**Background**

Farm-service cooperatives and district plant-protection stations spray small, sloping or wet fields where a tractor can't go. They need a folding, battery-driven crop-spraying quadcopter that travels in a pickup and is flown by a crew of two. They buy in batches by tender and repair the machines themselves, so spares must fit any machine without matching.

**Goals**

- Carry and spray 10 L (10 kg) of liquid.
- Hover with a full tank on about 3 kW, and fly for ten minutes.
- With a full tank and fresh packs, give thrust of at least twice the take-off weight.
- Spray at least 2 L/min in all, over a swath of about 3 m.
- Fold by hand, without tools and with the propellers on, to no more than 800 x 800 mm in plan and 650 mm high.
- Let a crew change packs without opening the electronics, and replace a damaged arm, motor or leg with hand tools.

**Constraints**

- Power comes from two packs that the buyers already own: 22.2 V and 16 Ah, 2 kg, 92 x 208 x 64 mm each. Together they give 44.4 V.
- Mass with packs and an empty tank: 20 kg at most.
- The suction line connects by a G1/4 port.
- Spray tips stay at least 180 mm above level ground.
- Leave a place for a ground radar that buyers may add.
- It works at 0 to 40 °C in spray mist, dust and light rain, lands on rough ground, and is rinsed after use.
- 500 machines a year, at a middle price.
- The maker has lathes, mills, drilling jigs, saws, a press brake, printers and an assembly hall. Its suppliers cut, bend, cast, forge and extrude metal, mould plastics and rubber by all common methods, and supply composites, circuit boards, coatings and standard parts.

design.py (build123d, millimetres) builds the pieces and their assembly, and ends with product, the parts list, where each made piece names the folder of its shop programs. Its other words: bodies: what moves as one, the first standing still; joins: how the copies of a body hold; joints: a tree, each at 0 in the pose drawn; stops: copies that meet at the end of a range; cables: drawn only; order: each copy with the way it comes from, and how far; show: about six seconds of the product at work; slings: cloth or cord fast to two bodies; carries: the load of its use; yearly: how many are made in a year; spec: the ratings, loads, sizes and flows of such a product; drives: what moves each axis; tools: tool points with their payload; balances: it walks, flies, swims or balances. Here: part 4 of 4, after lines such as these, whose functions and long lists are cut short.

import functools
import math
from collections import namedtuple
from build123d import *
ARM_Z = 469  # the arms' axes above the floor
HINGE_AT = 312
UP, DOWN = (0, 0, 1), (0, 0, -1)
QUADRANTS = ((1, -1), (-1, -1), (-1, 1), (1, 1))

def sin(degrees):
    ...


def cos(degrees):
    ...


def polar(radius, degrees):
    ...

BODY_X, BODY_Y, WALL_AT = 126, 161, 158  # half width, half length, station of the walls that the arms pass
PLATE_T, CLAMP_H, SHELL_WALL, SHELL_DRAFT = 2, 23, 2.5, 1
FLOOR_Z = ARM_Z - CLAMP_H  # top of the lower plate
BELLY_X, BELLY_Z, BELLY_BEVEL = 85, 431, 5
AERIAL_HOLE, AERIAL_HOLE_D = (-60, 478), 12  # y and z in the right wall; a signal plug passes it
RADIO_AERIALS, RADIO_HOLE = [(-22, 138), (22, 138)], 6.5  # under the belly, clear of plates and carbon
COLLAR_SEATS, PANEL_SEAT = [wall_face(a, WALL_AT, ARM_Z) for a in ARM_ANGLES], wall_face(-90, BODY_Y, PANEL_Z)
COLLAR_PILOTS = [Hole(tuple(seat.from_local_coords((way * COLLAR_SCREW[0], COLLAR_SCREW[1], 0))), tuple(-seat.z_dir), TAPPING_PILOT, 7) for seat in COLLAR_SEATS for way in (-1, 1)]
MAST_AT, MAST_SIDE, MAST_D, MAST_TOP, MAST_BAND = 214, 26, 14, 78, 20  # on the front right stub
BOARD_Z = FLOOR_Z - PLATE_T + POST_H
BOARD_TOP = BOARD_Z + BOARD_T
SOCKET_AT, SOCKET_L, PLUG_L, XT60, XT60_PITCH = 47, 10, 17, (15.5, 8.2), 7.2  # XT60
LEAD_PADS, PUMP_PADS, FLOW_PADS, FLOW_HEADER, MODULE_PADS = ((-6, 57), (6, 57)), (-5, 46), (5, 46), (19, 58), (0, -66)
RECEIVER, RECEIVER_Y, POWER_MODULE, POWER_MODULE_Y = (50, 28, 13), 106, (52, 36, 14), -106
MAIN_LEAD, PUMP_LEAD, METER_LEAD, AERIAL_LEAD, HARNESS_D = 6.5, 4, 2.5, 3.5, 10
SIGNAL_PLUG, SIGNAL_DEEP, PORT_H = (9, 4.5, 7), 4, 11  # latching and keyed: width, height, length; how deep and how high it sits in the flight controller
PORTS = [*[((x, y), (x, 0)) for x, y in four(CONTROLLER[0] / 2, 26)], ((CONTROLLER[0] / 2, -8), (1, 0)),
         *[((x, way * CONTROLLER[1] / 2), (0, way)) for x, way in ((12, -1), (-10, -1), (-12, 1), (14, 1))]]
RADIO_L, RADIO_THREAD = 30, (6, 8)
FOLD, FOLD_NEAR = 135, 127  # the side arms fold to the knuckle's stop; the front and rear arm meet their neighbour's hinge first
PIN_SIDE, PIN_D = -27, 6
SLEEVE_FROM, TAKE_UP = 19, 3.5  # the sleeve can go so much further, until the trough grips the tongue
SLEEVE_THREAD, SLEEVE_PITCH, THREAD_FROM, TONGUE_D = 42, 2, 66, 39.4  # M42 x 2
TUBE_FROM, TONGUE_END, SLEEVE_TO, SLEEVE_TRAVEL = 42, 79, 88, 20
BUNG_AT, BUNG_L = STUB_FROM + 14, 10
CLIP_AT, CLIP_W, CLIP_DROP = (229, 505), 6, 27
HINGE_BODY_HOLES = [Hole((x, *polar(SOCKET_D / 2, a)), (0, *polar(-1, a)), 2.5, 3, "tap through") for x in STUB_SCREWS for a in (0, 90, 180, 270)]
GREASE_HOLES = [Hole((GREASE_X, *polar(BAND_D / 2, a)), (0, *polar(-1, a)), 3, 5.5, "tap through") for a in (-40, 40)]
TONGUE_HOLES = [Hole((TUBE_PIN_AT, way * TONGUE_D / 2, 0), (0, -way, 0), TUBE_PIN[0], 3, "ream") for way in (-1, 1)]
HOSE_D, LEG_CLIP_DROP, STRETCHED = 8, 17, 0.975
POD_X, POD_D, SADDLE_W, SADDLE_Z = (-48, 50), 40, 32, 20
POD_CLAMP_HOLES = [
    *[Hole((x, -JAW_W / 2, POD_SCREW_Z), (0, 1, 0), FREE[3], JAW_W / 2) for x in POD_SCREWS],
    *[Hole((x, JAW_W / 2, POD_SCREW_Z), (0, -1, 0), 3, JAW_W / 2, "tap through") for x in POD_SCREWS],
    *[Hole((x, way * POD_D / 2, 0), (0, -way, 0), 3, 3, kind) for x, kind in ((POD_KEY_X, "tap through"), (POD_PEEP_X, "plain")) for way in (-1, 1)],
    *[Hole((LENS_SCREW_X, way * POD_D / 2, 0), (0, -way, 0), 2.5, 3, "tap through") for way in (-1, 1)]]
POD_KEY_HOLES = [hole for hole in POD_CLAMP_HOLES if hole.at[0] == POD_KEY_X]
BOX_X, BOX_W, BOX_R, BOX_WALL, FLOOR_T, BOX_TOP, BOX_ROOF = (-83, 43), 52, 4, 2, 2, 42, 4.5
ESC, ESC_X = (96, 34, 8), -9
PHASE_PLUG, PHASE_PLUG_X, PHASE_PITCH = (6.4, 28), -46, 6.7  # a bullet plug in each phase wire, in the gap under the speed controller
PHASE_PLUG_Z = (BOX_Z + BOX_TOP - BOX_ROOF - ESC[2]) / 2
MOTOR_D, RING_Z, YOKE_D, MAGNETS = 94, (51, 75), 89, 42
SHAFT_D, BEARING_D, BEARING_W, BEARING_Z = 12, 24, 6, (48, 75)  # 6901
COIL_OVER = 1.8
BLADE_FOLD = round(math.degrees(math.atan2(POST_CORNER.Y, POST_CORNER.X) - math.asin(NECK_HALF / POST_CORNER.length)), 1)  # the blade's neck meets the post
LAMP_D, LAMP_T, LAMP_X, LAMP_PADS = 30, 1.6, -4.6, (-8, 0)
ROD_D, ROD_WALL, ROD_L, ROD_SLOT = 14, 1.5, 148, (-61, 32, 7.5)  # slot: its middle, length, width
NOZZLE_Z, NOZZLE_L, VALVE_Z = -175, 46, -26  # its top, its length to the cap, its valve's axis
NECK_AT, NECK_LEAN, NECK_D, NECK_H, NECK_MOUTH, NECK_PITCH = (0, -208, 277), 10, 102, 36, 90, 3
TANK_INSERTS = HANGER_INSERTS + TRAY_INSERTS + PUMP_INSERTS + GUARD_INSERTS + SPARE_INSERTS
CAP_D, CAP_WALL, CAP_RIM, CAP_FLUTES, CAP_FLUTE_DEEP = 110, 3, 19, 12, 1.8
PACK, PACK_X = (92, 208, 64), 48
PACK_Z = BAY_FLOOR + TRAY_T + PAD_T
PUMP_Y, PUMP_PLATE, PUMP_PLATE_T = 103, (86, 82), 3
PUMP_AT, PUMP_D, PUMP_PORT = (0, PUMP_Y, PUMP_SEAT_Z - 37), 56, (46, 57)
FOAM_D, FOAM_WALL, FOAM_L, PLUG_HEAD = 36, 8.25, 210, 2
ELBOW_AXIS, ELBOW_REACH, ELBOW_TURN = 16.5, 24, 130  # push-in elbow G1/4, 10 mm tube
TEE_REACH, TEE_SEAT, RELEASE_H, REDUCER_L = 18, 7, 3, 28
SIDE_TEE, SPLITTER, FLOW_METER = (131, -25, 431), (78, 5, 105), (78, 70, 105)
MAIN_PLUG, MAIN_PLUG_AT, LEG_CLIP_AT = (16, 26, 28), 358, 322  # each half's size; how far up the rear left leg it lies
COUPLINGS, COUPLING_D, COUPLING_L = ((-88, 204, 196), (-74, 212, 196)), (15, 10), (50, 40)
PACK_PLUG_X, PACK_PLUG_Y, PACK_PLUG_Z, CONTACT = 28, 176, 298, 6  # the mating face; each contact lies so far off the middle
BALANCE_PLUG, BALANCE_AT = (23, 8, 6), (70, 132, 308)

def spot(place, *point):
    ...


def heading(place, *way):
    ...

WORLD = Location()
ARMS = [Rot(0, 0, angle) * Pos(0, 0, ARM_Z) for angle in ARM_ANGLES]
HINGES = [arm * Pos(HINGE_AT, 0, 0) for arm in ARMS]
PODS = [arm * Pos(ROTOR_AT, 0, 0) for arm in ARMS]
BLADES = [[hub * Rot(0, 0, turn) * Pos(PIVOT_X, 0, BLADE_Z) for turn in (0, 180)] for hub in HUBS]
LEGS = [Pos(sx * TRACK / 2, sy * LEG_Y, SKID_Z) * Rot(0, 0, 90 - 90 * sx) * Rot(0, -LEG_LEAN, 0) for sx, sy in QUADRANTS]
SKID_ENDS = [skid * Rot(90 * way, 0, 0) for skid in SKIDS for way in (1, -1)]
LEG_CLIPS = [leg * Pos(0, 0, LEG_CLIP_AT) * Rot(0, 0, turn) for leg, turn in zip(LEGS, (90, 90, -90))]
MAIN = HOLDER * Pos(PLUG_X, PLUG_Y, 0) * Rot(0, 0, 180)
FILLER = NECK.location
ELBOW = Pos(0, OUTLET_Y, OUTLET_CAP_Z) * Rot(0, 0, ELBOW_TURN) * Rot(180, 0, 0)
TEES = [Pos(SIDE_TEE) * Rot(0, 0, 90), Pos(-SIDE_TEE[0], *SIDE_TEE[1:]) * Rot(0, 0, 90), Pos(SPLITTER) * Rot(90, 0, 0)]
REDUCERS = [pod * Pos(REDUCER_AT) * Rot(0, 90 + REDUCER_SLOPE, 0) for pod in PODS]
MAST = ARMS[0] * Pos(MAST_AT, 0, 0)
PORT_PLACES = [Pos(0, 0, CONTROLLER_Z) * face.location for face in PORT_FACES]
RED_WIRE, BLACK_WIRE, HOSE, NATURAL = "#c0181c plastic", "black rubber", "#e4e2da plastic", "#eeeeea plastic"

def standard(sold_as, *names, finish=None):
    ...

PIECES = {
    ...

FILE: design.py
    **standard("ISO4762 M4x14", "Tank screw"), **standard("ISO4762 M4x35", "Clamp bolt"), **standard("ISO10642 M3x8", "Pump screw"), **standard("ISO10642 M3x25", "Hub screw"),
    **standard("ISO2338 2.5x6", "Tube pin", finish="stainless steel"), **standard("ISO2338 5x8", "Root pin", finish="stainless steel"),
    **standard("ISO7040 M5", "Blade nut"), **standard("ISO7089 M5", "Blade washer"), **standard("DIN137 M8", "Wave washer"), **standard("ISO4035 M6", "Aerial nut"),
    **standard("ISO4026 M3x4", "Rod set screw", "Pod set screw"), **standard("TAPPING 2.2x6.5", "Collar screw"), **standard("TAPPING 2.2x6.5", "Panel screw", finish="blackened steel"),
    **standard("TAPPING 2.9x13", "Tee screw", finish="blackened steel"),
    **standard("ISO10511 M3", "Mast nut", "Holder nut", "Ring nut", "Nozzle nut"), **standard("ISO7089 M4", "Pin washer"), **standard("NYLON M3", "Canopy washer"), **standard("CLINCH M3", "Canopy nut"),
    **standard("STANDOFF M3x8", "Board post"), **standard("INSERT M4x8", "Tank insert"),
}


def each(name, k=0, count=1):
    """The copies of a piece that belong to arm or leg k, which has count of them."""
    return [f"{name}-{k * count + i + 1}" for i in range(count)]


def one(name, k=0):
    return f"{name}-{k + 1}"


def blade(k, i):
    return each(("Clockwise blade", "Anticlockwise blade")[k % 2], k // 2, 2)[i]


CORNERS = ("front right", "front left", "rear left", "rear right")
ARM_PIECES = {"Hinge tongue": 1, "Hinge bush": 2, "Tube pin": 2, "Arm tube": 1, "Pod clamp": 1, "Pod screw": 3, "Pod set screw": 2, "Box floor": 1, "Saddle screw": 4, "Controller box": 1, "Box screw": 6,
              "Speed controller": 1, "Phase plug": 3, "Wire hood": 1, "Hood screw": 2, "Motor base": 1, "Motor screw": 4, "Stator": 1, "Stator screw": 4, "Bearing outer ring": 2, "Lens": 1, "Lens screw": 2,
              "Lamp board": 1, "Rod plate": 1, "Rod socket": 1, "Rod screw": 4, "Rod set screw": 1, "Nozzle rod": 1, "Nozzle body": 1, "Nozzle cap": 1,
              "Bearing spring": 1, "Nozzle screw": 1, "Nozzle nut": 1, "Nozzle hose": 1, "Reducer": 1, "Reducer collar": 1, "Small reducer collar": 1}
ROTOR_PIECES = {"Bearing inner ring": 2, "Motor shaft": 1, "Bearing spacer": 1, "Shaft spacer": 1, "Shaft washer": 1, "Shaft screw": 1, "Motor bell": 1, "Magnet ring": 1, "Propeller hub": 1, "Hub plate": 1,
                "Hub screw": 4, "Blade bolt": 2, "Blade washer": 2, "Blade nut": 2, "Wave washer": 2, "Friction washer": 4}
UNLOCKED, UNSCREWED = (360 * travel / SLEEVE_PITCH for travel in (SLEEVE_TRAVEL, TONGUE_END - SLEEVE_FROM + 1))
FOLDS = (FOLD_NEAR, FOLD, FOLD_NEAR, FOLD)
FEED_HOSES = ("Right feed hose-1", "Left feed hose-1")
BODIES, JOINTS, STOPS, DRIVES = {"frame": ["Lower plate-1"], "pump rotor": ["Pump rotor-1"]}, [], [], []
JOINS = [
    *[[copy, "Lower plate-1", "press"] for copy in each("Board post", 0, 4)], *[[copy, "Upper plate-1", "press"] for copy in each("Canopy nut", 0, 8)],
    *[[copy, "Tank-1", "press"] for copy in each("Tank insert", 0, len(TANK_INSERTS))],  # knurled and melted in
    # Pad, modules, aerial and seal stick by adhesive tape, which peels off
    ["Controller pad-1", "Distribution board-1", "glue"], ["Flight controller-1", "Controller pad-1", "glue"], ["Receiver-1", "Lower plate-1", "glue"], ["Power module-1", "Lower plate-1", "glue"],
    ["Status module-1", "Front panel-1", "glue"], ["Satellite aerial-1", "Mast-1", "glue"], ["Mast-1", "Arm stub-1", "clamp"], ["Canopy seal-1", "Upper plate-1", "glue"],
    ["Lead grommet-1", "Body shell-1", "snap"], ["Aerial grommet-1", "Body shell-1", "snap"], ["Cap vent-1", "Tank cap-1", "snap"], ["Neck ring-1", "Filler neck-1", "clamp"],
    ["Filler neck-1", "Tank-1", "weld"], ["Tank outlet-1", "Tank-1", "weld"], ["Cap gasket-1", "Tank cap-1", "press"], ["Strainer-1", "Tank outlet-1", "press"],
    # As sold, the elbow swivels on its stud, each collar slides in its fitting, and a toothed collet holds the hose
    ["Outlet elbow-1", "Elbow stud-1", "press"],
    *[[copy, one("Hose tee", k), "press"] for k in range(len(TEES)) for copy in each("Tee collar", k, 3)],
    *[[hose, copy, "press"] for k, hose in enumerate(FEED_HOSES) for copy in (one("Hose tee", k), "Hose tee-3", one("Leg clip", k))],
    *[[one("Leg clip", k), one("Leg", k), "press"] for k in range(len(LEG_CLIPS))],
    ["Battery pad-1", "Battery tray-1", "glue"], *[["Battery strap-1", copy, "tie"] for copy in each("Battery", 0, 2)],
    *[[one("Battery patch", k), other, "glue"] for k, (sx, _) in enumerate(QUADRANTS) for other in ("Battery tray-1", one("Battery", sx < 0))],  # each half of the pair by its adhesive
    *[[copy, "Flight controller-1", "press"] for copy in each("Signal plug", 0, len(PORTS))],
    ["Plug holder-1", "Leg-3", "clamp"], ["Main socket-1", "Plug holder-1", "glue"],
]
for k, corner in enumerate(CORNERS):
    arm_body, rotor_body, fold, lock = f"{corner} arm", f"{corner} rotor", f"{corner} fold", f"{corner} lock"
    following = CORNERS[(k + 1) % 4]  # the arm that this one folds toward goes first
    BODIES[arm_body] = [copy for name, count in ARM_PIECES.items() for copy in each(name, k, count)] + each("Arm clip", k, 2)[1:]
    BODIES[f"{corner} sleeve"] = [one("Lock sleeve", k), one("Sleeve ring", k)]
    BODIES[rotor_body] = [copy for name, count in ROTOR_PIECES.items() for copy in each(name, k, count)]
    JOINTS += [
        {"name": fold, "type": "hinge", "on": "frame", "moves": arm_body, "at": spot(HINGES[k], 0, PIN_SIDE, 0), "axis": [0, 0, -1], "range": [0, FOLDS[k]],
         "after": {lock: UNLOCKED, f"{following} lock": UNLOCKED, f"{following} fold": 110, **{f"{c} blade {i + 1}": 90 - 180 * i for c in (corner, following) for i in (0, 1)}},
         "holds_by": [each("Hinge bush", k, 2)[1], one("Thrust ring", k)]},  # by the disc springs' friction at any angle; for flight the sleeve locks it
        {"name": lock, "type": "screw", "on": arm_body, "moves": f"{corner} sleeve", "at": spot(HINGES[k], THREAD_FROM, 0, 0), "axis": heading(HINGES[k], 1, 0, 0), "pitch": SLEEVE_PITCH,
         "range": [0, UNSCREWED], "comes_out": True},  # off its thread it slides along the tube
        {"name": f"{corner} propeller", "type": "hinge", "on": arm_body, "moves": rotor_body, "at": spot(PODS[k], 0, 0, BEARING_Z[1]), "axis": [0, 0, 1 if k % 2 else -1]}]
    # Loaded hover takes 2.2 N m at 2,900 rpm; 5 N m give 150 N of thrust at 4,300 rpm, on full packs.
    DRIVES.append({"joint": f"{corner} propeller", "by": [one("Stator", k), one("Magnet ring", k)], "rated": 2.5, "peak": 5, "speed": 27000, "brake": False})
    STOPS += [{"joint": fold, "at": 0, "between": [one("Hinge tongue", k), one("Hinge body", k)]},
              {"joint": fold, "at": FOLDS[k], "between": [one("Hinge tongue", k), one("Hinge body", k)] if k % 2 else [one("Pod clamp", k), one("Hinge body", k + 1)]}]
    for i in (0, 1):
        name = f"{corner} blade {i + 1}"
        BODIES[name] = [blade(k, i), each("Blade bush", k, 2)[i]]
        JOINS.append([*BODIES[name], "overmould"])
        JOINTS.append({"name": name, "type": "hinge", "on": rotor_body, "moves": name, "at": spot(BLADES[k][i], 0, 0, 0), "axis": [0, 0, 1], "range": [-BLADE_FOLD, BLADE_FOLD],
                       "holds_by": [each("Friction washer", k, 4)[2 * i + 1], blade(k, i)]})
        STOPS += [{"joint": name, "at": end, "between": [blade(k, i), one("Propeller hub", k)]} for end in (-BLADE_FOLD, BLADE_FOLD)]
    JOINS += [
        *[[copy, one("Arm stub", k), "clamp"] for copy in each("Lower clamp", k, 2) + each("Upper clamp", k, 2)], [one("Hinge body", k), one("Arm stub", k), "glue"], [one("Hinge tongue", k), one("Arm tube", k), "glue"],
        *[[copy, one("Hinge tongue", k), "press"] for copy in each("Hinge bush", k, 2) + each("Tube pin", k, 2)], *[[copy, one(tube, k), "press"] for copy, tube in zip(each("Arm clip", k, 2), ("Arm stub", "Arm tube"))],
        *[[copy, each(clamp, k, 2)[1], "press"] for copy, clamp in zip(each("Root pin", k, 2), ("Lower clamp", "Upper clamp"))], [one("Stub bung", k), one("Arm stub", k), "press"],
        [one("Pod clamp", k), one("Arm tube", k), "clamp"], [one("Lamp board", k), one("Lens", k), "glue"],
        [one("Speed controller", k), one("Controller box", k), "glue"],  # a heat-conducting adhesive pad, peeled off to reach the motor's screws
        *[[copy, one("Speed controller", k), "glue"] for copy in each("Phase plug", k, 3)],  # by tape, which peels off
        [each("Bearing outer ring", k, 2)[0], one("Motor base", k), "press"], [one("Motor shaft", k), one("Motor bell", k), "press"], [one("Magnet ring", k), one("Motor bell", k), "press"],
        [one("Nozzle body", k), one("Nozzle rod", k), "clamp"], [one("Motor socket", k), "Distribution board-1", "solder"],
        # The plug is held by its sprung contacts; collars and hose as in the tees
        [one("Motor plug", k), one("Motor socket", k), "press"],
        *[[one(name, k), one("Reducer", k), "press"] for name in ("Reducer collar", "Small reducer collar", "Nozzle hose")], [one("Nozzle hose", k), one("Nozzle body", k), "press"],
        [one("Leg socket", k), one("Leg", k), "clamp"], [one("Tank clamp", k), one("Leg", k), "clamp"],
        *[[copy, tube, "clamp"] for copy in each("Tee half", k, 2) for tube in (one("Leg", k), one("Skid", QUADRANTS[k][0] < 0))],
        [one("Skid foam", k), one("Skid", k // 2), "press"], [one("Skid plug", k), one("Skid", k // 2), "press"]]
BODIES["cap"] = ["Tank cap-1", "Cap gasket-1", "Cap vent-1"]
JOINTS.append({"name": "filler cap", "type": "screw", "on": "frame", "moves": "cap", "at": spot(FILLER, 0, 0, NECK_H), "axis": heading(FILLER, *UP), "pitch": NECK_PITCH,
               "range": [0, 360 * (NECK_H - CAP_RIM + 1) / NECK_PITCH], "comes_out": True})
JOINTS.append({"name": "pump", "type": "hinge", "on": "frame", "moves": "pump rotor", "at": list(PUMP_AT), "axis": [0, 1, 0]})
DRIVES.append({"joint": "pump", "by": ["Pump-1", "Pump rotor-1"], "rated": 0.15, "peak": 0.3, "speed": 18000, "brake": False})


def put(copies, way, travel, place=WORLD):
    return {"put": [copies] if isinstance(copies, str) else list(copies), "from": heading(place, *way), "travel": travel}


def group(name, steps, way, travel, place=WORLD):
    return [{"group": name, "steps": steps}, put(f"@{name}", way, travel, place)]


def back(hole):
    return tuple(-v for v in hole.along)


OUT, IN, LEFT, RIGHT = (1, 0, 0), (-1, 0, 0), (0, 1, 0), (0, -1, 0)


def motor_steps(k):
    outer, inner = each("Bearing outer ring", k, 2), each("Bearing inner ring", k, 2)
    rotor = [{"put": each("Motor bell", k)}, put(one("Motor shaft", k), UP, 45), put(one("Magnet ring", k), DOWN, 40), put(one("Shaft spacer", k), DOWN, 40)]
    return [{"put": each("Motor base", k)}, put([outer[0], inner[0]], DOWN, 16), put(one("Bearing spacer", k), UP, 32), put(one("Bearing spring", k), UP, 12), put([outer[1], inner[1]], UP, 10),
            put(one("Stator", k), UP, 36), put(each("Stator screw", k, 4), UP, 36),
            *group(f"rotor {k + 1}", rotor, UP, 40), put(one("Shaft washer", k), DOWN, 10), put(one("Shaft screw", k), DOWN, 18),
            put(one("Controller box", k), DOWN, 10), put(each("Motor screw", k, 4), DOWN, 32), put(one("Speed controller", k), DOWN, 20), put(each("Phase plug", k, 3), DOWN, 20),
            put(one("Wire hood", k), IN, 36, PODS[k]), put(each("Hood screw", k, 2), UP, 18)]


def pod_steps(k):
    pod = PODS[k]
    return [{"put": each("Pod clamp", k)}, put(one("Box floor", k), UP, 10), put(each("Saddle screw", k, 4), UP, 12), *group(f"motor {k + 1}", motor_steps(k), UP, 12), put(each("Box screw", k, 6), DOWN, 55),
            *group(f"lamp {k + 1}", [{"put": each("Lens", k)}, put(one("Lamp board", k), IN, 16, pod)], OUT, 18, pod),
            *[put(copy, back(hole), 14, pod) for copy, hole in zip(each("Lens screw", k, 2), POD_CLAMP_HOLES[-2:])]]


def arm_steps(k):
    hinge, pod = HINGES[k], PODS[k]
    outer = [{"put": each("Hinge tongue", k)}, put(each("Hinge bush", k, 2)[0], UP, 22), put(each("Hinge bush", k, 2)[1], DOWN, 22), put(one("Arm tube", k), OUT, 42, hinge),
             *[put(copy, back(hole), 8, hinge) for copy, hole in zip(each("Tube pin", k, 2), TONGUE_HOLES)]]
    nozzle = [{"put": each("Rod socket", k)}, put(one("Nozzle rod", k), DOWN, 50), put(one("Rod set screw", k), RIGHT, 14, pod)]
    return [{"put": each("Arm stub", k)}, put(one("Hinge body", k), OUT, 58, hinge),
            *[put(copy, back(hole), 22, hinge) for copy, hole in zip(each("Stub screw", k, 8) + each("Grease plug", k, 2), HINGE_BODY_HOLES + GREASE_HOLES)],
            put(each("Arm clip", k, 2)[0], IN, 150, hinge), *([put("Mast-1", IN, 140, hinge), put(each("Mast screw", 0, 2), UP, 36), put(each("Mast nut", 0, 2), DOWN, 30), put("Satellite aerial-1", UP, 10)] if k == 0 else []),
            put(one("Arm collar", k), IN, 90, hinge), put(one("Collar seal", k), IN, 80, hinge), *group(f"outer arm {k + 1}", outer, OUT, 50, hinge),
            put(one("Hinge pin", k), UP, 46), put(one("Thrust ring", k), DOWN, 16), *[put(copy, DOWN, 14) for copy in each("Disc spring", k, 4)], put(one("Pin washer", k), DOWN, 8), put(one("Pin screw", k), DOWN, 14),
            *group(f"sleeve {k + 1}", [{"put": each("Lock sleeve", k)}, put(one("Sleeve ring", k), OUT, 8, hinge)], OUT, 410, hinge), put(each("Arm clip", k, 2)[1], OUT, 240, hinge),
            *group(f"pod {k + 1}", pod_steps(k), OUT, 122, pod), *[put(copy, back(hole), 8, pod) for copy, hole in zip(each("Pod set screw", k, 2), POD_KEY_HOLES)],
            put(each("Pod screw", k, 3), RIGHT, 40, pod), put(one("Stub bung", k), IN, 30, hinge), put(one("Rod plate", k), DOWN, 10),
            *group(f"nozzle {k + 1}", nozzle, DOWN, 10), put(each("Rod screw", k, 4), DOWN, ROD_L + 16),
            put([one("Nozzle body", k), one("Nozzle cap", k)], DOWN, 12), put(one("Nozzle screw", k), IN, 16, pod), put(one("Nozzle nut", k), OUT, 12, pod)]


def propeller_steps(k):
    washers = each("Friction washer", k, 4)
    blades = [step for i, bush in enumerate(each("Blade bush", k, 2)) for step in group(f"blade {2 * k + i + 1}", [{"put": [bush]}, put(blade(k, i), UP, 40)], UP, 50)]
    propeller = [{"put": each("Propeller hub", k)}, put(washers[0::2], UP, 20), *blades, put(washers[1::2], UP, 20), put(each("Wave washer", k, 2), UP, 20), put(one("Hub plate", k), UP, 20),
                 put(each("Blade bolt", k, 2), UP, 40), put(each("Blade washer", k, 2), DOWN, 24), put(each("Blade nut", k, 2), DOWN, 24)]
    return [*group(f"propeller {k + 1}", propeller, UP, 40), put(each("Hub screw", k, 4), UP, 32)]


def leg_steps(k):
    """The leg stops on its socket's floor; what it carries is slid on from its foot."""
    place = LEGS[k]
    return [put(one("Leg", k), DOWN, 60, place), put(each("Socket screw", k, 2), RIGHT, 26, place),
            *([put("Plug holder-1", DOWN, 380, place), put("Holder screw-1", IN, 22, place), put("Holder nut-1", OUT, 8, place)] if k == 2 else []),
            *[put(one("Leg clip", k), DOWN, 330, place)][:len(LEG_CLIPS) - k]]


def hanger_steps(k):
    """Each clamp finds its insert in the tank before it is pinched on the leg."""
    return [put(one("Tank clamp", k), DOWN, 260, LEGS[k]), put(one("Tank washer", k), DOWN, 130), put(one("Tank screw", k), DOWN, 130), put(each("Tank clamp screw", k, 2), RIGHT, 26, LEGS[k])]


def tee_steps(k):
    return [put(each("Tee half", k, 2)[1], OUT, 30, LEGS[k]), *[put(copy, way, 20, LEGS[k]) for copy, way in zip(each("Tee screw", k, 2), (IN, OUT))],
            put(one("Skid foam", k), UP, FOAM_L + 5, SKID_ENDS[k]), put(one("Skid plug", k), UP, 18, SKID_ENDS[k])]


TANK_STEPS = [
    {"put": ["Tank-1"]}, *[put(copy, -Vector(along), 30) for copy, (_, along) in zip(each("Tank insert", 0, len(TANK_INSERTS)), TANK_INSERTS)],
    put("Filler neck-1", UP, 20, FILLER), put("Tank outlet-1", DOWN, 10), put("Strainer-1", DOWN, 42), put("Outlet cap-1", DOWN, 20), put(["Elbow stud-1", "Outlet elbow-1"], DOWN, 12),
    put("Outlet guard-1", DOWN, 70), put(each("Guard washer", 0, 2), DOWN, 20), put(each("Guard screw", 0, 2), DOWN, 20),
    *group("pump", [{"put": ["Pump-1", "Pump rotor-1"]}, put("Pump plate-1", UP, 10), put(each("Pump screw", 0, 4), UP, 12)], DOWN, 100),
    put(each("Pump plate washer", 0, 4), DOWN, 100), put(each("Pump plate screw", 0, 4), DOWN, 100),
    put("Battery tray-1", UP, 70), put(each("Tray screw", 0, 4), UP, 70), put("Battery pad-1", UP, 70), put(each("Battery patch", 0, 4), UP, 70),
    put("Neck ring-1", UP, 40, FILLER), *group("cap", [{"put": ["Tank cap-1"]}, put("Cap gasket-1", DOWN, 24, FILLER)], UP, 24, FILLER), put("Cap tether-1", UP, 50, FILLER), put("Cap vent-1", UP, 14, FILLER),
    put("Ring screw-1", OUT, 30), put("Ring nut-1", IN, 12)]
ORDER = [
    {"put": ["Body shell-1"]}, put(each("Radio aerial", 0, 2), DOWN, 14), put(each("Aerial nut", 0, 2), UP, 70),
    *group("lower plate", [{"put": ["Lower plate-1"]}, put(each("Board post", 0, 4), DOWN, 12), put(each("Lower clamp", 0, 8), UP, 10), put(each("Root pin", 0, 8)[0::2], UP, 30),
                           put(each("Clamp screw", 0, 16), DOWN, 14)], UP, 60),
    put(each("Leg socket", 0, 4), DOWN, 20), put(each("Leg bolt", 0, 16), UP, 62), *[step for k in range(4) for step in leg_steps(k)],
    *group("tank", TANK_STEPS, DOWN, 330), *[step for k in range(4) for step in hanger_steps(k)],
    *[put(each("Tee half", k, 2)[0], IN, 30, LEGS[k]) for k in range(4)], put("Skid-1", OUT, 30, LEGS[0]), put("Skid-2", OUT, 30, LEGS[1]), *[step for k in (0, 3, 1, 2) for step in tee_steps(k)[:3]],
    *[step for k in range(4) for step in tee_steps(k)[3:]],
    # The board's leads are soldered on the bench; their plugs pass the belly's hole, and the split grommet follows.
    *group("board", [{"put": ["Distribution board-1"]}, put(each("Motor socket", 0, 4), UP, 12), put("Controller pad-1", UP, 14), put("Flight controller-1", UP, 14)], UP, 50), put(each("Board screw", 0, 4), UP, 50),
    put("Lead grommet-1", DOWN, 20), put(["Receiver-1", "Power module-1"], UP, 50),
    *[step for k in range(4) for step in group(f"arm {k + 1}", arm_steps(k), (sin(SHELL_DRAFT), 0, cos(SHELL_DRAFT)), 320, ARMS[k])],
    *[put(one("Motor plug", k), OUT, 9, ARMS[k]) for k in range(4)], *[put(copy, UP, 8, place) for copy, place in zip(each("Signal plug", 0, len(PORTS)), PORT_PLACES)], put("Aerial grommet-1", OUT, 10),
    *[put(copy, back(hole), 14) for copy, hole in zip(each("Collar screw", 0, 8), COLLAR_PILOTS)], put(each("Upper clamp", 0, 8), UP, 30), put(each("Root pin", 0, 8)[1::2], UP, 12),
    put(each("Clamp bolt", 0, 16), UP, 40),
    *group("panel", [{"put": ["Front panel-1"]}, put("Status module-1", DOWN, 12, PANEL_SEAT.location)], UP, 16, PANEL_SEAT.location), put(each("Panel screw", 0, 2), UP, 12, PANEL_SEAT.location),
    *group("upper plate", [{"put": ["Upper plate-1"]}, put(each("Canopy nut", 0, 8), DOWN, 8)], UP, 10), put(each("Plate screw", 0, 16), UP, 14),
    put("Canopy seal-1", UP, 10), put("Canopy-1", UP, 20), put(each("Canopy washer", 0, 8), UP, 50), put(each("Canopy screw", 0, 8), UP, 50),
    *[put([one("Hose tee", k), *each("Tee collar", k, 3)], way, 60) for k, way in enumerate((OUT, IN, DOWN))], put("Flow meter-1", DOWN, 40), put(["Main socket-1", "Main plug-1"], LEFT, 40),
    put(["Lead coupling-1", "Meter coupling-1"], LEFT, 30), *[{"put": [hose], "in_place": "threaded"} for hose in (*FEED_HOSES, *each("Nozzle hose", 0, 4))],
    *[put([one("Reducer", k), one("Reducer collar", k), one("Small reducer collar", k)], DOWN, 20, REDUCERS[k]) for k in range(4)],
    *[step for k in range(4) for step in propeller_steps(k)],
    {"put": each("Battery", 0, 2), "path": [[0, 0, 45], [0, 300, 0]]}, {"put": ["Battery strap-1"], "in_place": "tied"},
    *[put([one("Pack socket", k), one("Pack plug", k)], LEFT, 60) for k in (0, 1)], put(each("Balance plug", 0, 2), LEFT, 60),
]


def run(body, place, *points):
    """Points of a cable's way, each with its direction, given in the frame of that place."""
    return [[body, spot(place, *point), heading(place, *way)] for point, way in points]


def cable(d, finish, *ways):
    return {"d": d, "finish": finish, "through": [point for way in ways for point in way]}


def harness(k):
    """Two 12 AWG wires and the signal lead in one braided sleeve, gripped in the stub's bung. It is stiff enough to push back as the arm opens, and too thick for any gap of the hinge.
    Its three set turns in the tube are 65 longer than the straight way, and spring; the fold takes up 50."""
    radius, start, pitch, body = 10.5, 66, 90, f"{CORNERS[k]} arm"
    turns = [((start + pitch * a / 360, *polar(radius, 180 + a)), (pitch / math.tau, *polar(radius, 270 + a))) for a in range(0, 3 * 360 + 1, 90)]
    return cable(HARNESS_D, "black fabric", run("frame", ARMS[k], ((BUNG_AT, 0, 0), OUT), ((BUNG_AT + BUNG_L, 0, 0), OUT)), run("frame", HINGES[k], ((-110, 0, 0), OUT), ((-30, 0, 0), OUT)),
                 run(body, HINGES[k], ((22, 0, 0), OUT), *turns), run(body, PODS[k], ((-24, -4, -7), (1, 0.35, 0.3)), ((9, 0, BOX_TOP - BOX_ROOF - ESC[2]), (0.35, 0, 1))))


def port(i):
    """Where a lead leaves its plug at the flight controller."""
    return run("frame", PORT_PLACES[i], ((0, 0, SIGNAL_PLUG[2] - SIGNAL_DEEP), UP))


def arm_cables(k):
    arm, pod, body, under = ARMS[k], PODS[k], f"{CORNERS[k]} arm", BOX_TOP - BOX_ROOF - ESC[2]
    plug = SOCKET_AT + SOCKET_L + PLUG_L, BOARD_TOP + XT60[1] / 2 - ARM_Z
    return [
        *[cable(4.5, finish, run("frame", arm, ((plug[0], way * XT60_PITCH / 2, plug[1]), OUT), ((BUNG_AT, way * 2.3, -1.5), (1, 0, 0.15)))) for way, finish in ((1, RED_WIRE), (-1, BLACK_WIRE))],
        cable(2.5, BLACK_WIRE, port(k), run("frame", arm, ((76, 0, 3), OUT), ((BUNG_AT, 0, 3), OUT))), harness(k),
        *[cable(3.4, BLACK_WIRE, run(body, pod, ((-20, side * PHASE_PITCH, under), (-0.85, 0, -0.5)), ((PHASE_PLUG_X + PHASE_PLUG[1] / 2, side * PHASE_PITCH, PHASE_PLUG_Z), IN))) for side in (-1, 0, 1)],
        *[cable(3.4, BLACK_WIRE, run(body, pod, ((PHASE_PLUG_X - PHASE_PLUG[1] / 2, side * PHASE_PITCH, PHASE_PLUG_Z), IN), ((-70, side * 3.5, 35.6), UP), ((-60, side * 3.5, 45.5), OUT),
                                     ((-44, side * 3.5, 45.5), OUT), ((-34, side * 3.5, RING_Z[0] - COIL_OVER), (1, 0, 0.8)))) for side in (-1, 0, 1)],
        cable(2, RED_WIRE, run(body, pod, ((4, -6.2, under), (0.1, 0, -1)), ((POD_X[1] + LAMP_X, *LAMP_PADS), OUT)))]


def arm_hose(k):
    (sx, sy), body, (x, y, z) = QUADRANTS[k], f"{CORNERS[k]} arm", SIDE_TEE
    return cable(HOSE_D, HOSE, run("frame", WORLD, ((sx * x, y + sy * 8, z), (0, sy, 0)), ((sx * x, y + sy * (TEE_REACH + RELEASE_H), z), (0, sy, 0)), ((sx * (x - 2), sy * 118, z + 3), (0, sy, 0.1))),
                 run("frame", ARMS[k], ((CLIP_AT[0], 0, -CLIP_DROP), OUT), ((HINGE_AT - 25, -12, -32), OUT)),
                 run(body, ARMS[k], ((HINGE_AT + 35, -12, -32), OUT), ((HINGE_AT + 130, -5, -31), OUT), ((CLIP_AT[1], 0, -CLIP_DROP), OUT), ((585, 0, -CLIP_DROP), OUT)),
                 run(body, REDUCERS[k], ((0, 0, -REDUCER_L / 2 - RELEASE_H), UP), ((0, 0, -3), UP)))


def down_the_leg(d, pads, side, k, *end):
    """From the board through the grommet and the rear left leg's clip to a coupling behind the tank, and on from there."""
    upper, lower = (((*COUPLINGS[k][:2], COUPLINGS[k][2] + way * COUPLING_L[k] / 2), DOWN) for way in (1, -1))
    return [cable(d, BLACK_WIRE, run("frame", WORLD, ((*pads, BOARD_Z), DOWN), ((*pads, BELLY_Z - 2), DOWN), ((-30, 72 + 3 * side, 411), (-1, 0.3, 0.05)), ((-70, 68 + 3 * side, 414), (-1, -0.2, -0.1)),
                      ((-98, 62 + 2 * side, 388), (-0.4, 0, -0.9))),
                  run("frame", LEG_CLIPS[2], ((-side * 2, -LEG_CLIP_DROP, 8), DOWN), ((-side * 2, -LEG_CLIP_DROP, -3), DOWN)),
                  run("frame", WORLD, ((-126 + 3 * side, 92, 293), LEFT), ((-120 + 3 * side, 165, 288), (0.2, 0.8, -0.5)), upper)),
            cable(d, BLACK_WIRE, run("frame", WORLD, lower, *end))]


def pack_lead(finish, x, *way):
    """From a pack's top, back over it and down to its contact in the pack's plug."""
    return cable(MAIN_LEAD, finish, run("frame", WORLD, *way, ((x, PACK[1] / 2 - 6, PACK_TOP + MAIN_LEAD / 2 + 0.5), LEFT), ((x, PACK_PLUG_Y - MAIN_PLUG[1], PACK_PLUG_Z), (0, 1, -0.15))))


# Supply rails
#   44.4 V: two fused 6S packs, good for 240 A; 70 A in hover, 4 x 60 A for seconds at full thrust. Each has its own plug, and a balance plug for the charger.
#     An 8 AWG adapter with two sockets puts them in series, and goes through the anti-spark main plug to the distribution board.
#   Rotor motors: the board's four XT60 sockets, 12 AWG through each arm to its 80 A speed controller, three 14 AWG phase wires, each with a bullet plug in the controller box, under the hood to the stator.
#     Each controller takes its pulses from the flight controller by the thin lead in the same sleeve, and feeds its lamp board with 12 V, 60 mA, by a two-core lead.
#   Pump: 44.4 V, 1.4 A, from a 3 A fuse on the board to the driver in the pump, by a three-core lead down the rear left leg; its speed pulse goes through the board's header.
#   5 V, 3 A: from the power module, behind a 2 A fuse on the board, to the flight controller. That feeds receiver, aerial, status module and, through the header and a 0.1 A resettable fuse, the flow meter.
#     Both signals of the header pass 1k resistors. The receiver has two coaxial leads to the aerials under the belly.
#   There are no brakes, encoders or stop button: the pilot disarms by radio, and the main plug isolates everything.
PACK_TOP, ADAPTER_Y = PACK_Z + PACK[2], PACK_PLUG_Y + MAIN_PLUG[1]
INNER_CONTACT, OUTER_CONTACT = PACK_PLUG_X - CONTACT, PACK_PLUG_X + CONTACT
PORT_Y = PUMP_Y + PUMP_PORT[1]
CABLES = [
    *[one_cable for k in range(4) for one_cable in [*arm_cables(k), arm_hose(k)]],
    *[cable(MAIN_LEAD, finish, run("frame", WORLD, ((*pad, BOARD_Z), DOWN), ((*pad, BELLY_Z - 2), DOWN), *way), run("frame", MAIN, ((26, -MAIN_PLUG[1] - 26, z + 4), (-1, 0, -0.2)), ((0, -MAIN_PLUG[1], z), LEFT)))
      for pad, z, finish, *way in ((LEAD_PADS[0], -CONTACT, RED_WIRE, ((-32, 52, 404), (-1, -0.3, -0.3)), ((-76, 32, 382), (-0.7, -0.35, -0.5))),
                                   (LEAD_PADS[1], CONTACT, BLACK_WIRE, ((-16, 40, 407), (-1, -0.5, 0.05)), ((-80, 24, 408), (-1, -0.15, -0.3))))],
    pack_lead(RED_WIRE, -OUTER_CONTACT, ((-9, -84, PACK_TOP), (0, 0.7, 0.7)), ((-12, -30, PACK_TOP + 10), LEFT)),
    pack_lead(BLACK_WIRE, -INNER_CONTACT, ((-6, -60, PACK_TOP), (0.1, 0.9, 0.4)), ((-4, -10, PACK_TOP + 4), LEFT)),
    pack_lead(RED_WIRE, INNER_CONTACT, ((6, -70, PACK_TOP), (0, 0.9, 0.4)), ((5, -10, PACK_TOP + 4), LEFT)),
    pack_lead(BLACK_WIRE, OUTER_CONTACT, ((8, -96, PACK_TOP), (0, 0.3, 1)), ((2, -52, PACK_TOP + 26), LEFT), ((16, 24, PACK_TOP + 8), (0.3, 1, -0.2))),
    *[cable(3, RED_WIRE, run("frame", WORLD, *[((way * BALANCE_AT[0], y, BALANCE_AT[2]), LEFT) for y in (PACK[1] / 2, BALANCE_AT[1] - BALANCE_PLUG[1] / 2)])) for way in (1, -1)],
    cable(MAIN_LEAD, RED_WIRE, run("frame", WORLD, ((INNER_CONTACT, ADAPTER_Y, PACK_PLUG_Z), LEFT), ((0, ADAPTER_Y + INNER_CONTACT + 2, PACK_PLUG_Z), IN), ((-INNER_CONTACT, ADAPTER_Y, PACK_PLUG_Z), RIGHT))),
    cable(MAIN_LEAD, RED_WIRE, run("frame", WORLD, ((-OUTER_CONTACT, ADAPTER_Y, PACK_PLUG_Z), LEFT), ((-62, 228, 292), (-1, 0, -0.2)), ((-96, 190, 284), (-0.4, -1, 0)), ((-124, 140, 296), (-0.6, -0.7, 0.5)),
                                   ((-144, 124, 328), UP)), run("frame", MAIN, ((0, MAIN_PLUG[1], -CONTACT), RIGHT))),
    cable(MAIN_LEAD, BLACK_WIRE, run("frame", WORLD, ((OUTER_CONTACT, ADAPTER_Y, PACK_PLUG_Z), LEFT), ((0, 238, 292), (-1, 0, -0.1)), ((-64, 238, 286), IN), ((-104, 196, 282), (-0.4, -1, 0)),
                                     ((-127, 150, 298), (-0.5, -0.7, 0.6)), ((-143, 133, 332), UP)), run("frame", MAIN, ((0, MAIN_PLUG[1], CONTACT), RIGHT))),
    *down_the_leg(PUMP_LEAD, PUMP_PADS, -1, 0, ((-48, 204, PUMP_AT[2] - 20), (1, 0, 0.1)), ((-8, PUMP_Y + 74, PUMP_AT[2]), RIGHT)),
    *down_the_leg(METER_LEAD, FLOW_PADS, 1, 1, ((0, 205, 108), (1, -0.4, -0.4)), ((FLOW_METER[0], 105, 80), RIGHT), ((*FLOW_METER[:2], FLOW_METER[2] - 11), (0, -0.5, 0.9))),
    cable(2.5, BLACK_WIRE, port(8), run("frame", WORLD, ((*FLOW_HEADER, BOARD_TOP), DOWN))),
    cable(3, RED_WIRE, run("frame", WORLD, ((*MODULE_PADS, BOARD_TOP), (0, -0.3, 1)), ((0, -82, 469), RIGHT), ((0, -98, FLOOR_Z + POWER_MODULE[2]), (0, -0.6, -0.8)))),
    *[cable(3, BLACK_WIRE, port(i), run("frame", WORLD, ((-12 * way, y - way * 24, 472), (0, way, 0)), ((-12 * way, y, FLOOR_Z + high), (0, way * 0.6, -0.8))))
      for i, y, high, way in ((5, POWER_MODULE_Y, POWER_MODULE[2], -1), (7, RECEIVER_Y, RECEIVER[2], 1))],
    cable(3, BLACK_WIRE, port(6), run("frame", PANEL_SEAT.location, ((-10, 0, -10), UP))),
    *[cable(1.8, BLACK_WIRE, run("frame", WORLD, ((x, y, BELLY_Z + RADIO_THREAD[1]), UP), ((x, y, FLOOR_Z - 1), UP), ((x * 0.8, RECEIVER_Y + RECEIVER[1] / 2, FLOOR_Z + 9), RIGHT))) for x, y in RADIO_AERIALS],
    cable(AERIAL_LEAD, BLACK_WIRE, port(4), run("frame", WORLD, ((86, -32, 474), (0.8, -0.6, 0)), ((BODY_X - 6, *AERIAL_HOLE), OUT), ((BODY_X + 3, *AERIAL_HOLE), OUT), ((148, -80, 470), (0.2, -0.9, -0.4)),
                                                ((154, -126, 450), (0.1, -1, -0.1))), run("frame", MAST, ((0, MAST_SIDE, -4), UP), ((0, MAST_SIDE, MAST_TOP), UP))),
    cable(10, HOSE, run("frame", ELBOW, ((9, 0, ELBOW_AXIS), OUT), ((ELBOW_REACH, 0, ELBOW_AXIS), OUT)),
          run("frame", WORLD, ((-46, 5, 78), (-0.4, 0.8, 0.5)), ((-82, 124, PUMP_AT[2] - 14), (0, 1, 0.4)), ((-PUMP_PORT[0], PORT_Y, PUMP_AT[2]), OUT), ((15 - PUMP_PORT[0], PORT_Y, PUMP_AT[2]), OUT))),
    cable(HOSE_D, HOSE, run("frame", WORLD, ((PUMP_PORT[0] - 15, PORT_Y, PUMP_AT[2]), OUT), ((PUMP_PORT[0], PORT_Y, PUMP_AT[2]), OUT), ((FLOW_METER[0] + 2, 138, PUMP_AT[2] - 26), (0, -0.8, -1))),
          run("frame", Pos(FLOW_METER), ((0, 27, 0), RIGHT), ((0, 16, 0), RIGHT))),
    cable(HOSE_D, HOSE, run("frame", Pos(FLOW_METER), ((0, -16, 0), RIGHT)), run("frame", Pos(SPLITTER), ((0, 8, 0), RIGHT))),
]

SPIN = {f"{corner} propeller": 2160 for corner in CORNERS}
BLADES_IN = {f"{corner} blade {i + 1}": 90 - 180 * i for corner in CORNERS for i in (0, 1)}
product = {
    "name": "Folding crop-spraying quadcopter, 10 L",
    "yearly": 500,
    "pieces": PIECES,
    "bodies": BODIES,
    "joins": JOINS,
    "joints": JOINTS,
    "stops": STOPS,
    "slings": [["Cap tether-1", "frame", "cap"]],  # a plastic strap, under whose eye the cap turns
    "drives": DRIVES,
    "tools": [{"on": "Tank-1", "at": [0, -20, 200], "payload_kg": 10}],
    "balances": True,
    "cables": CABLES,
    "order": ORDER,
    "carries": [{"on": ["Tank-1"], "newtons": 100}],
    "show": [
        {"move": {**SPIN, "pump": 1440}, "seconds": 3, "steady": True},
        {"move": {**BLADES_IN, **{f"{corner} lock": UNLOCKED for corner in CORNERS}}, "seconds": 1.5},
        {"move": {f"{corner} fold": end - 2 for corner, end in zip(CORNERS, FOLDS)}, "seconds": 2}],
    "spec": {"grams": 16100, "volts": 44.4, "watts": 3000, "mates": [["Outlet cap-1", "G1/4"]],
             "loads": [{"on": "Motor base-1", "newtons": 150, "way": list(UP)}],  # a rotor's full thrust
             "flows": [{"of": "water", "bar": 0, "in": [0, -20, 200], "out": spot(ELBOW, ELBOW_REACH - 2, 0, ELBOW_AXIS), "bore": 5},
                       {"of": "water", "bar": 4, "in": spot(REDUCERS[0], 0, 0, -8), "out": spot(PODS[0], 0, 0, NOZZLE_Z - NOZZLE_L - 24), "bore": 0.8}]},
}
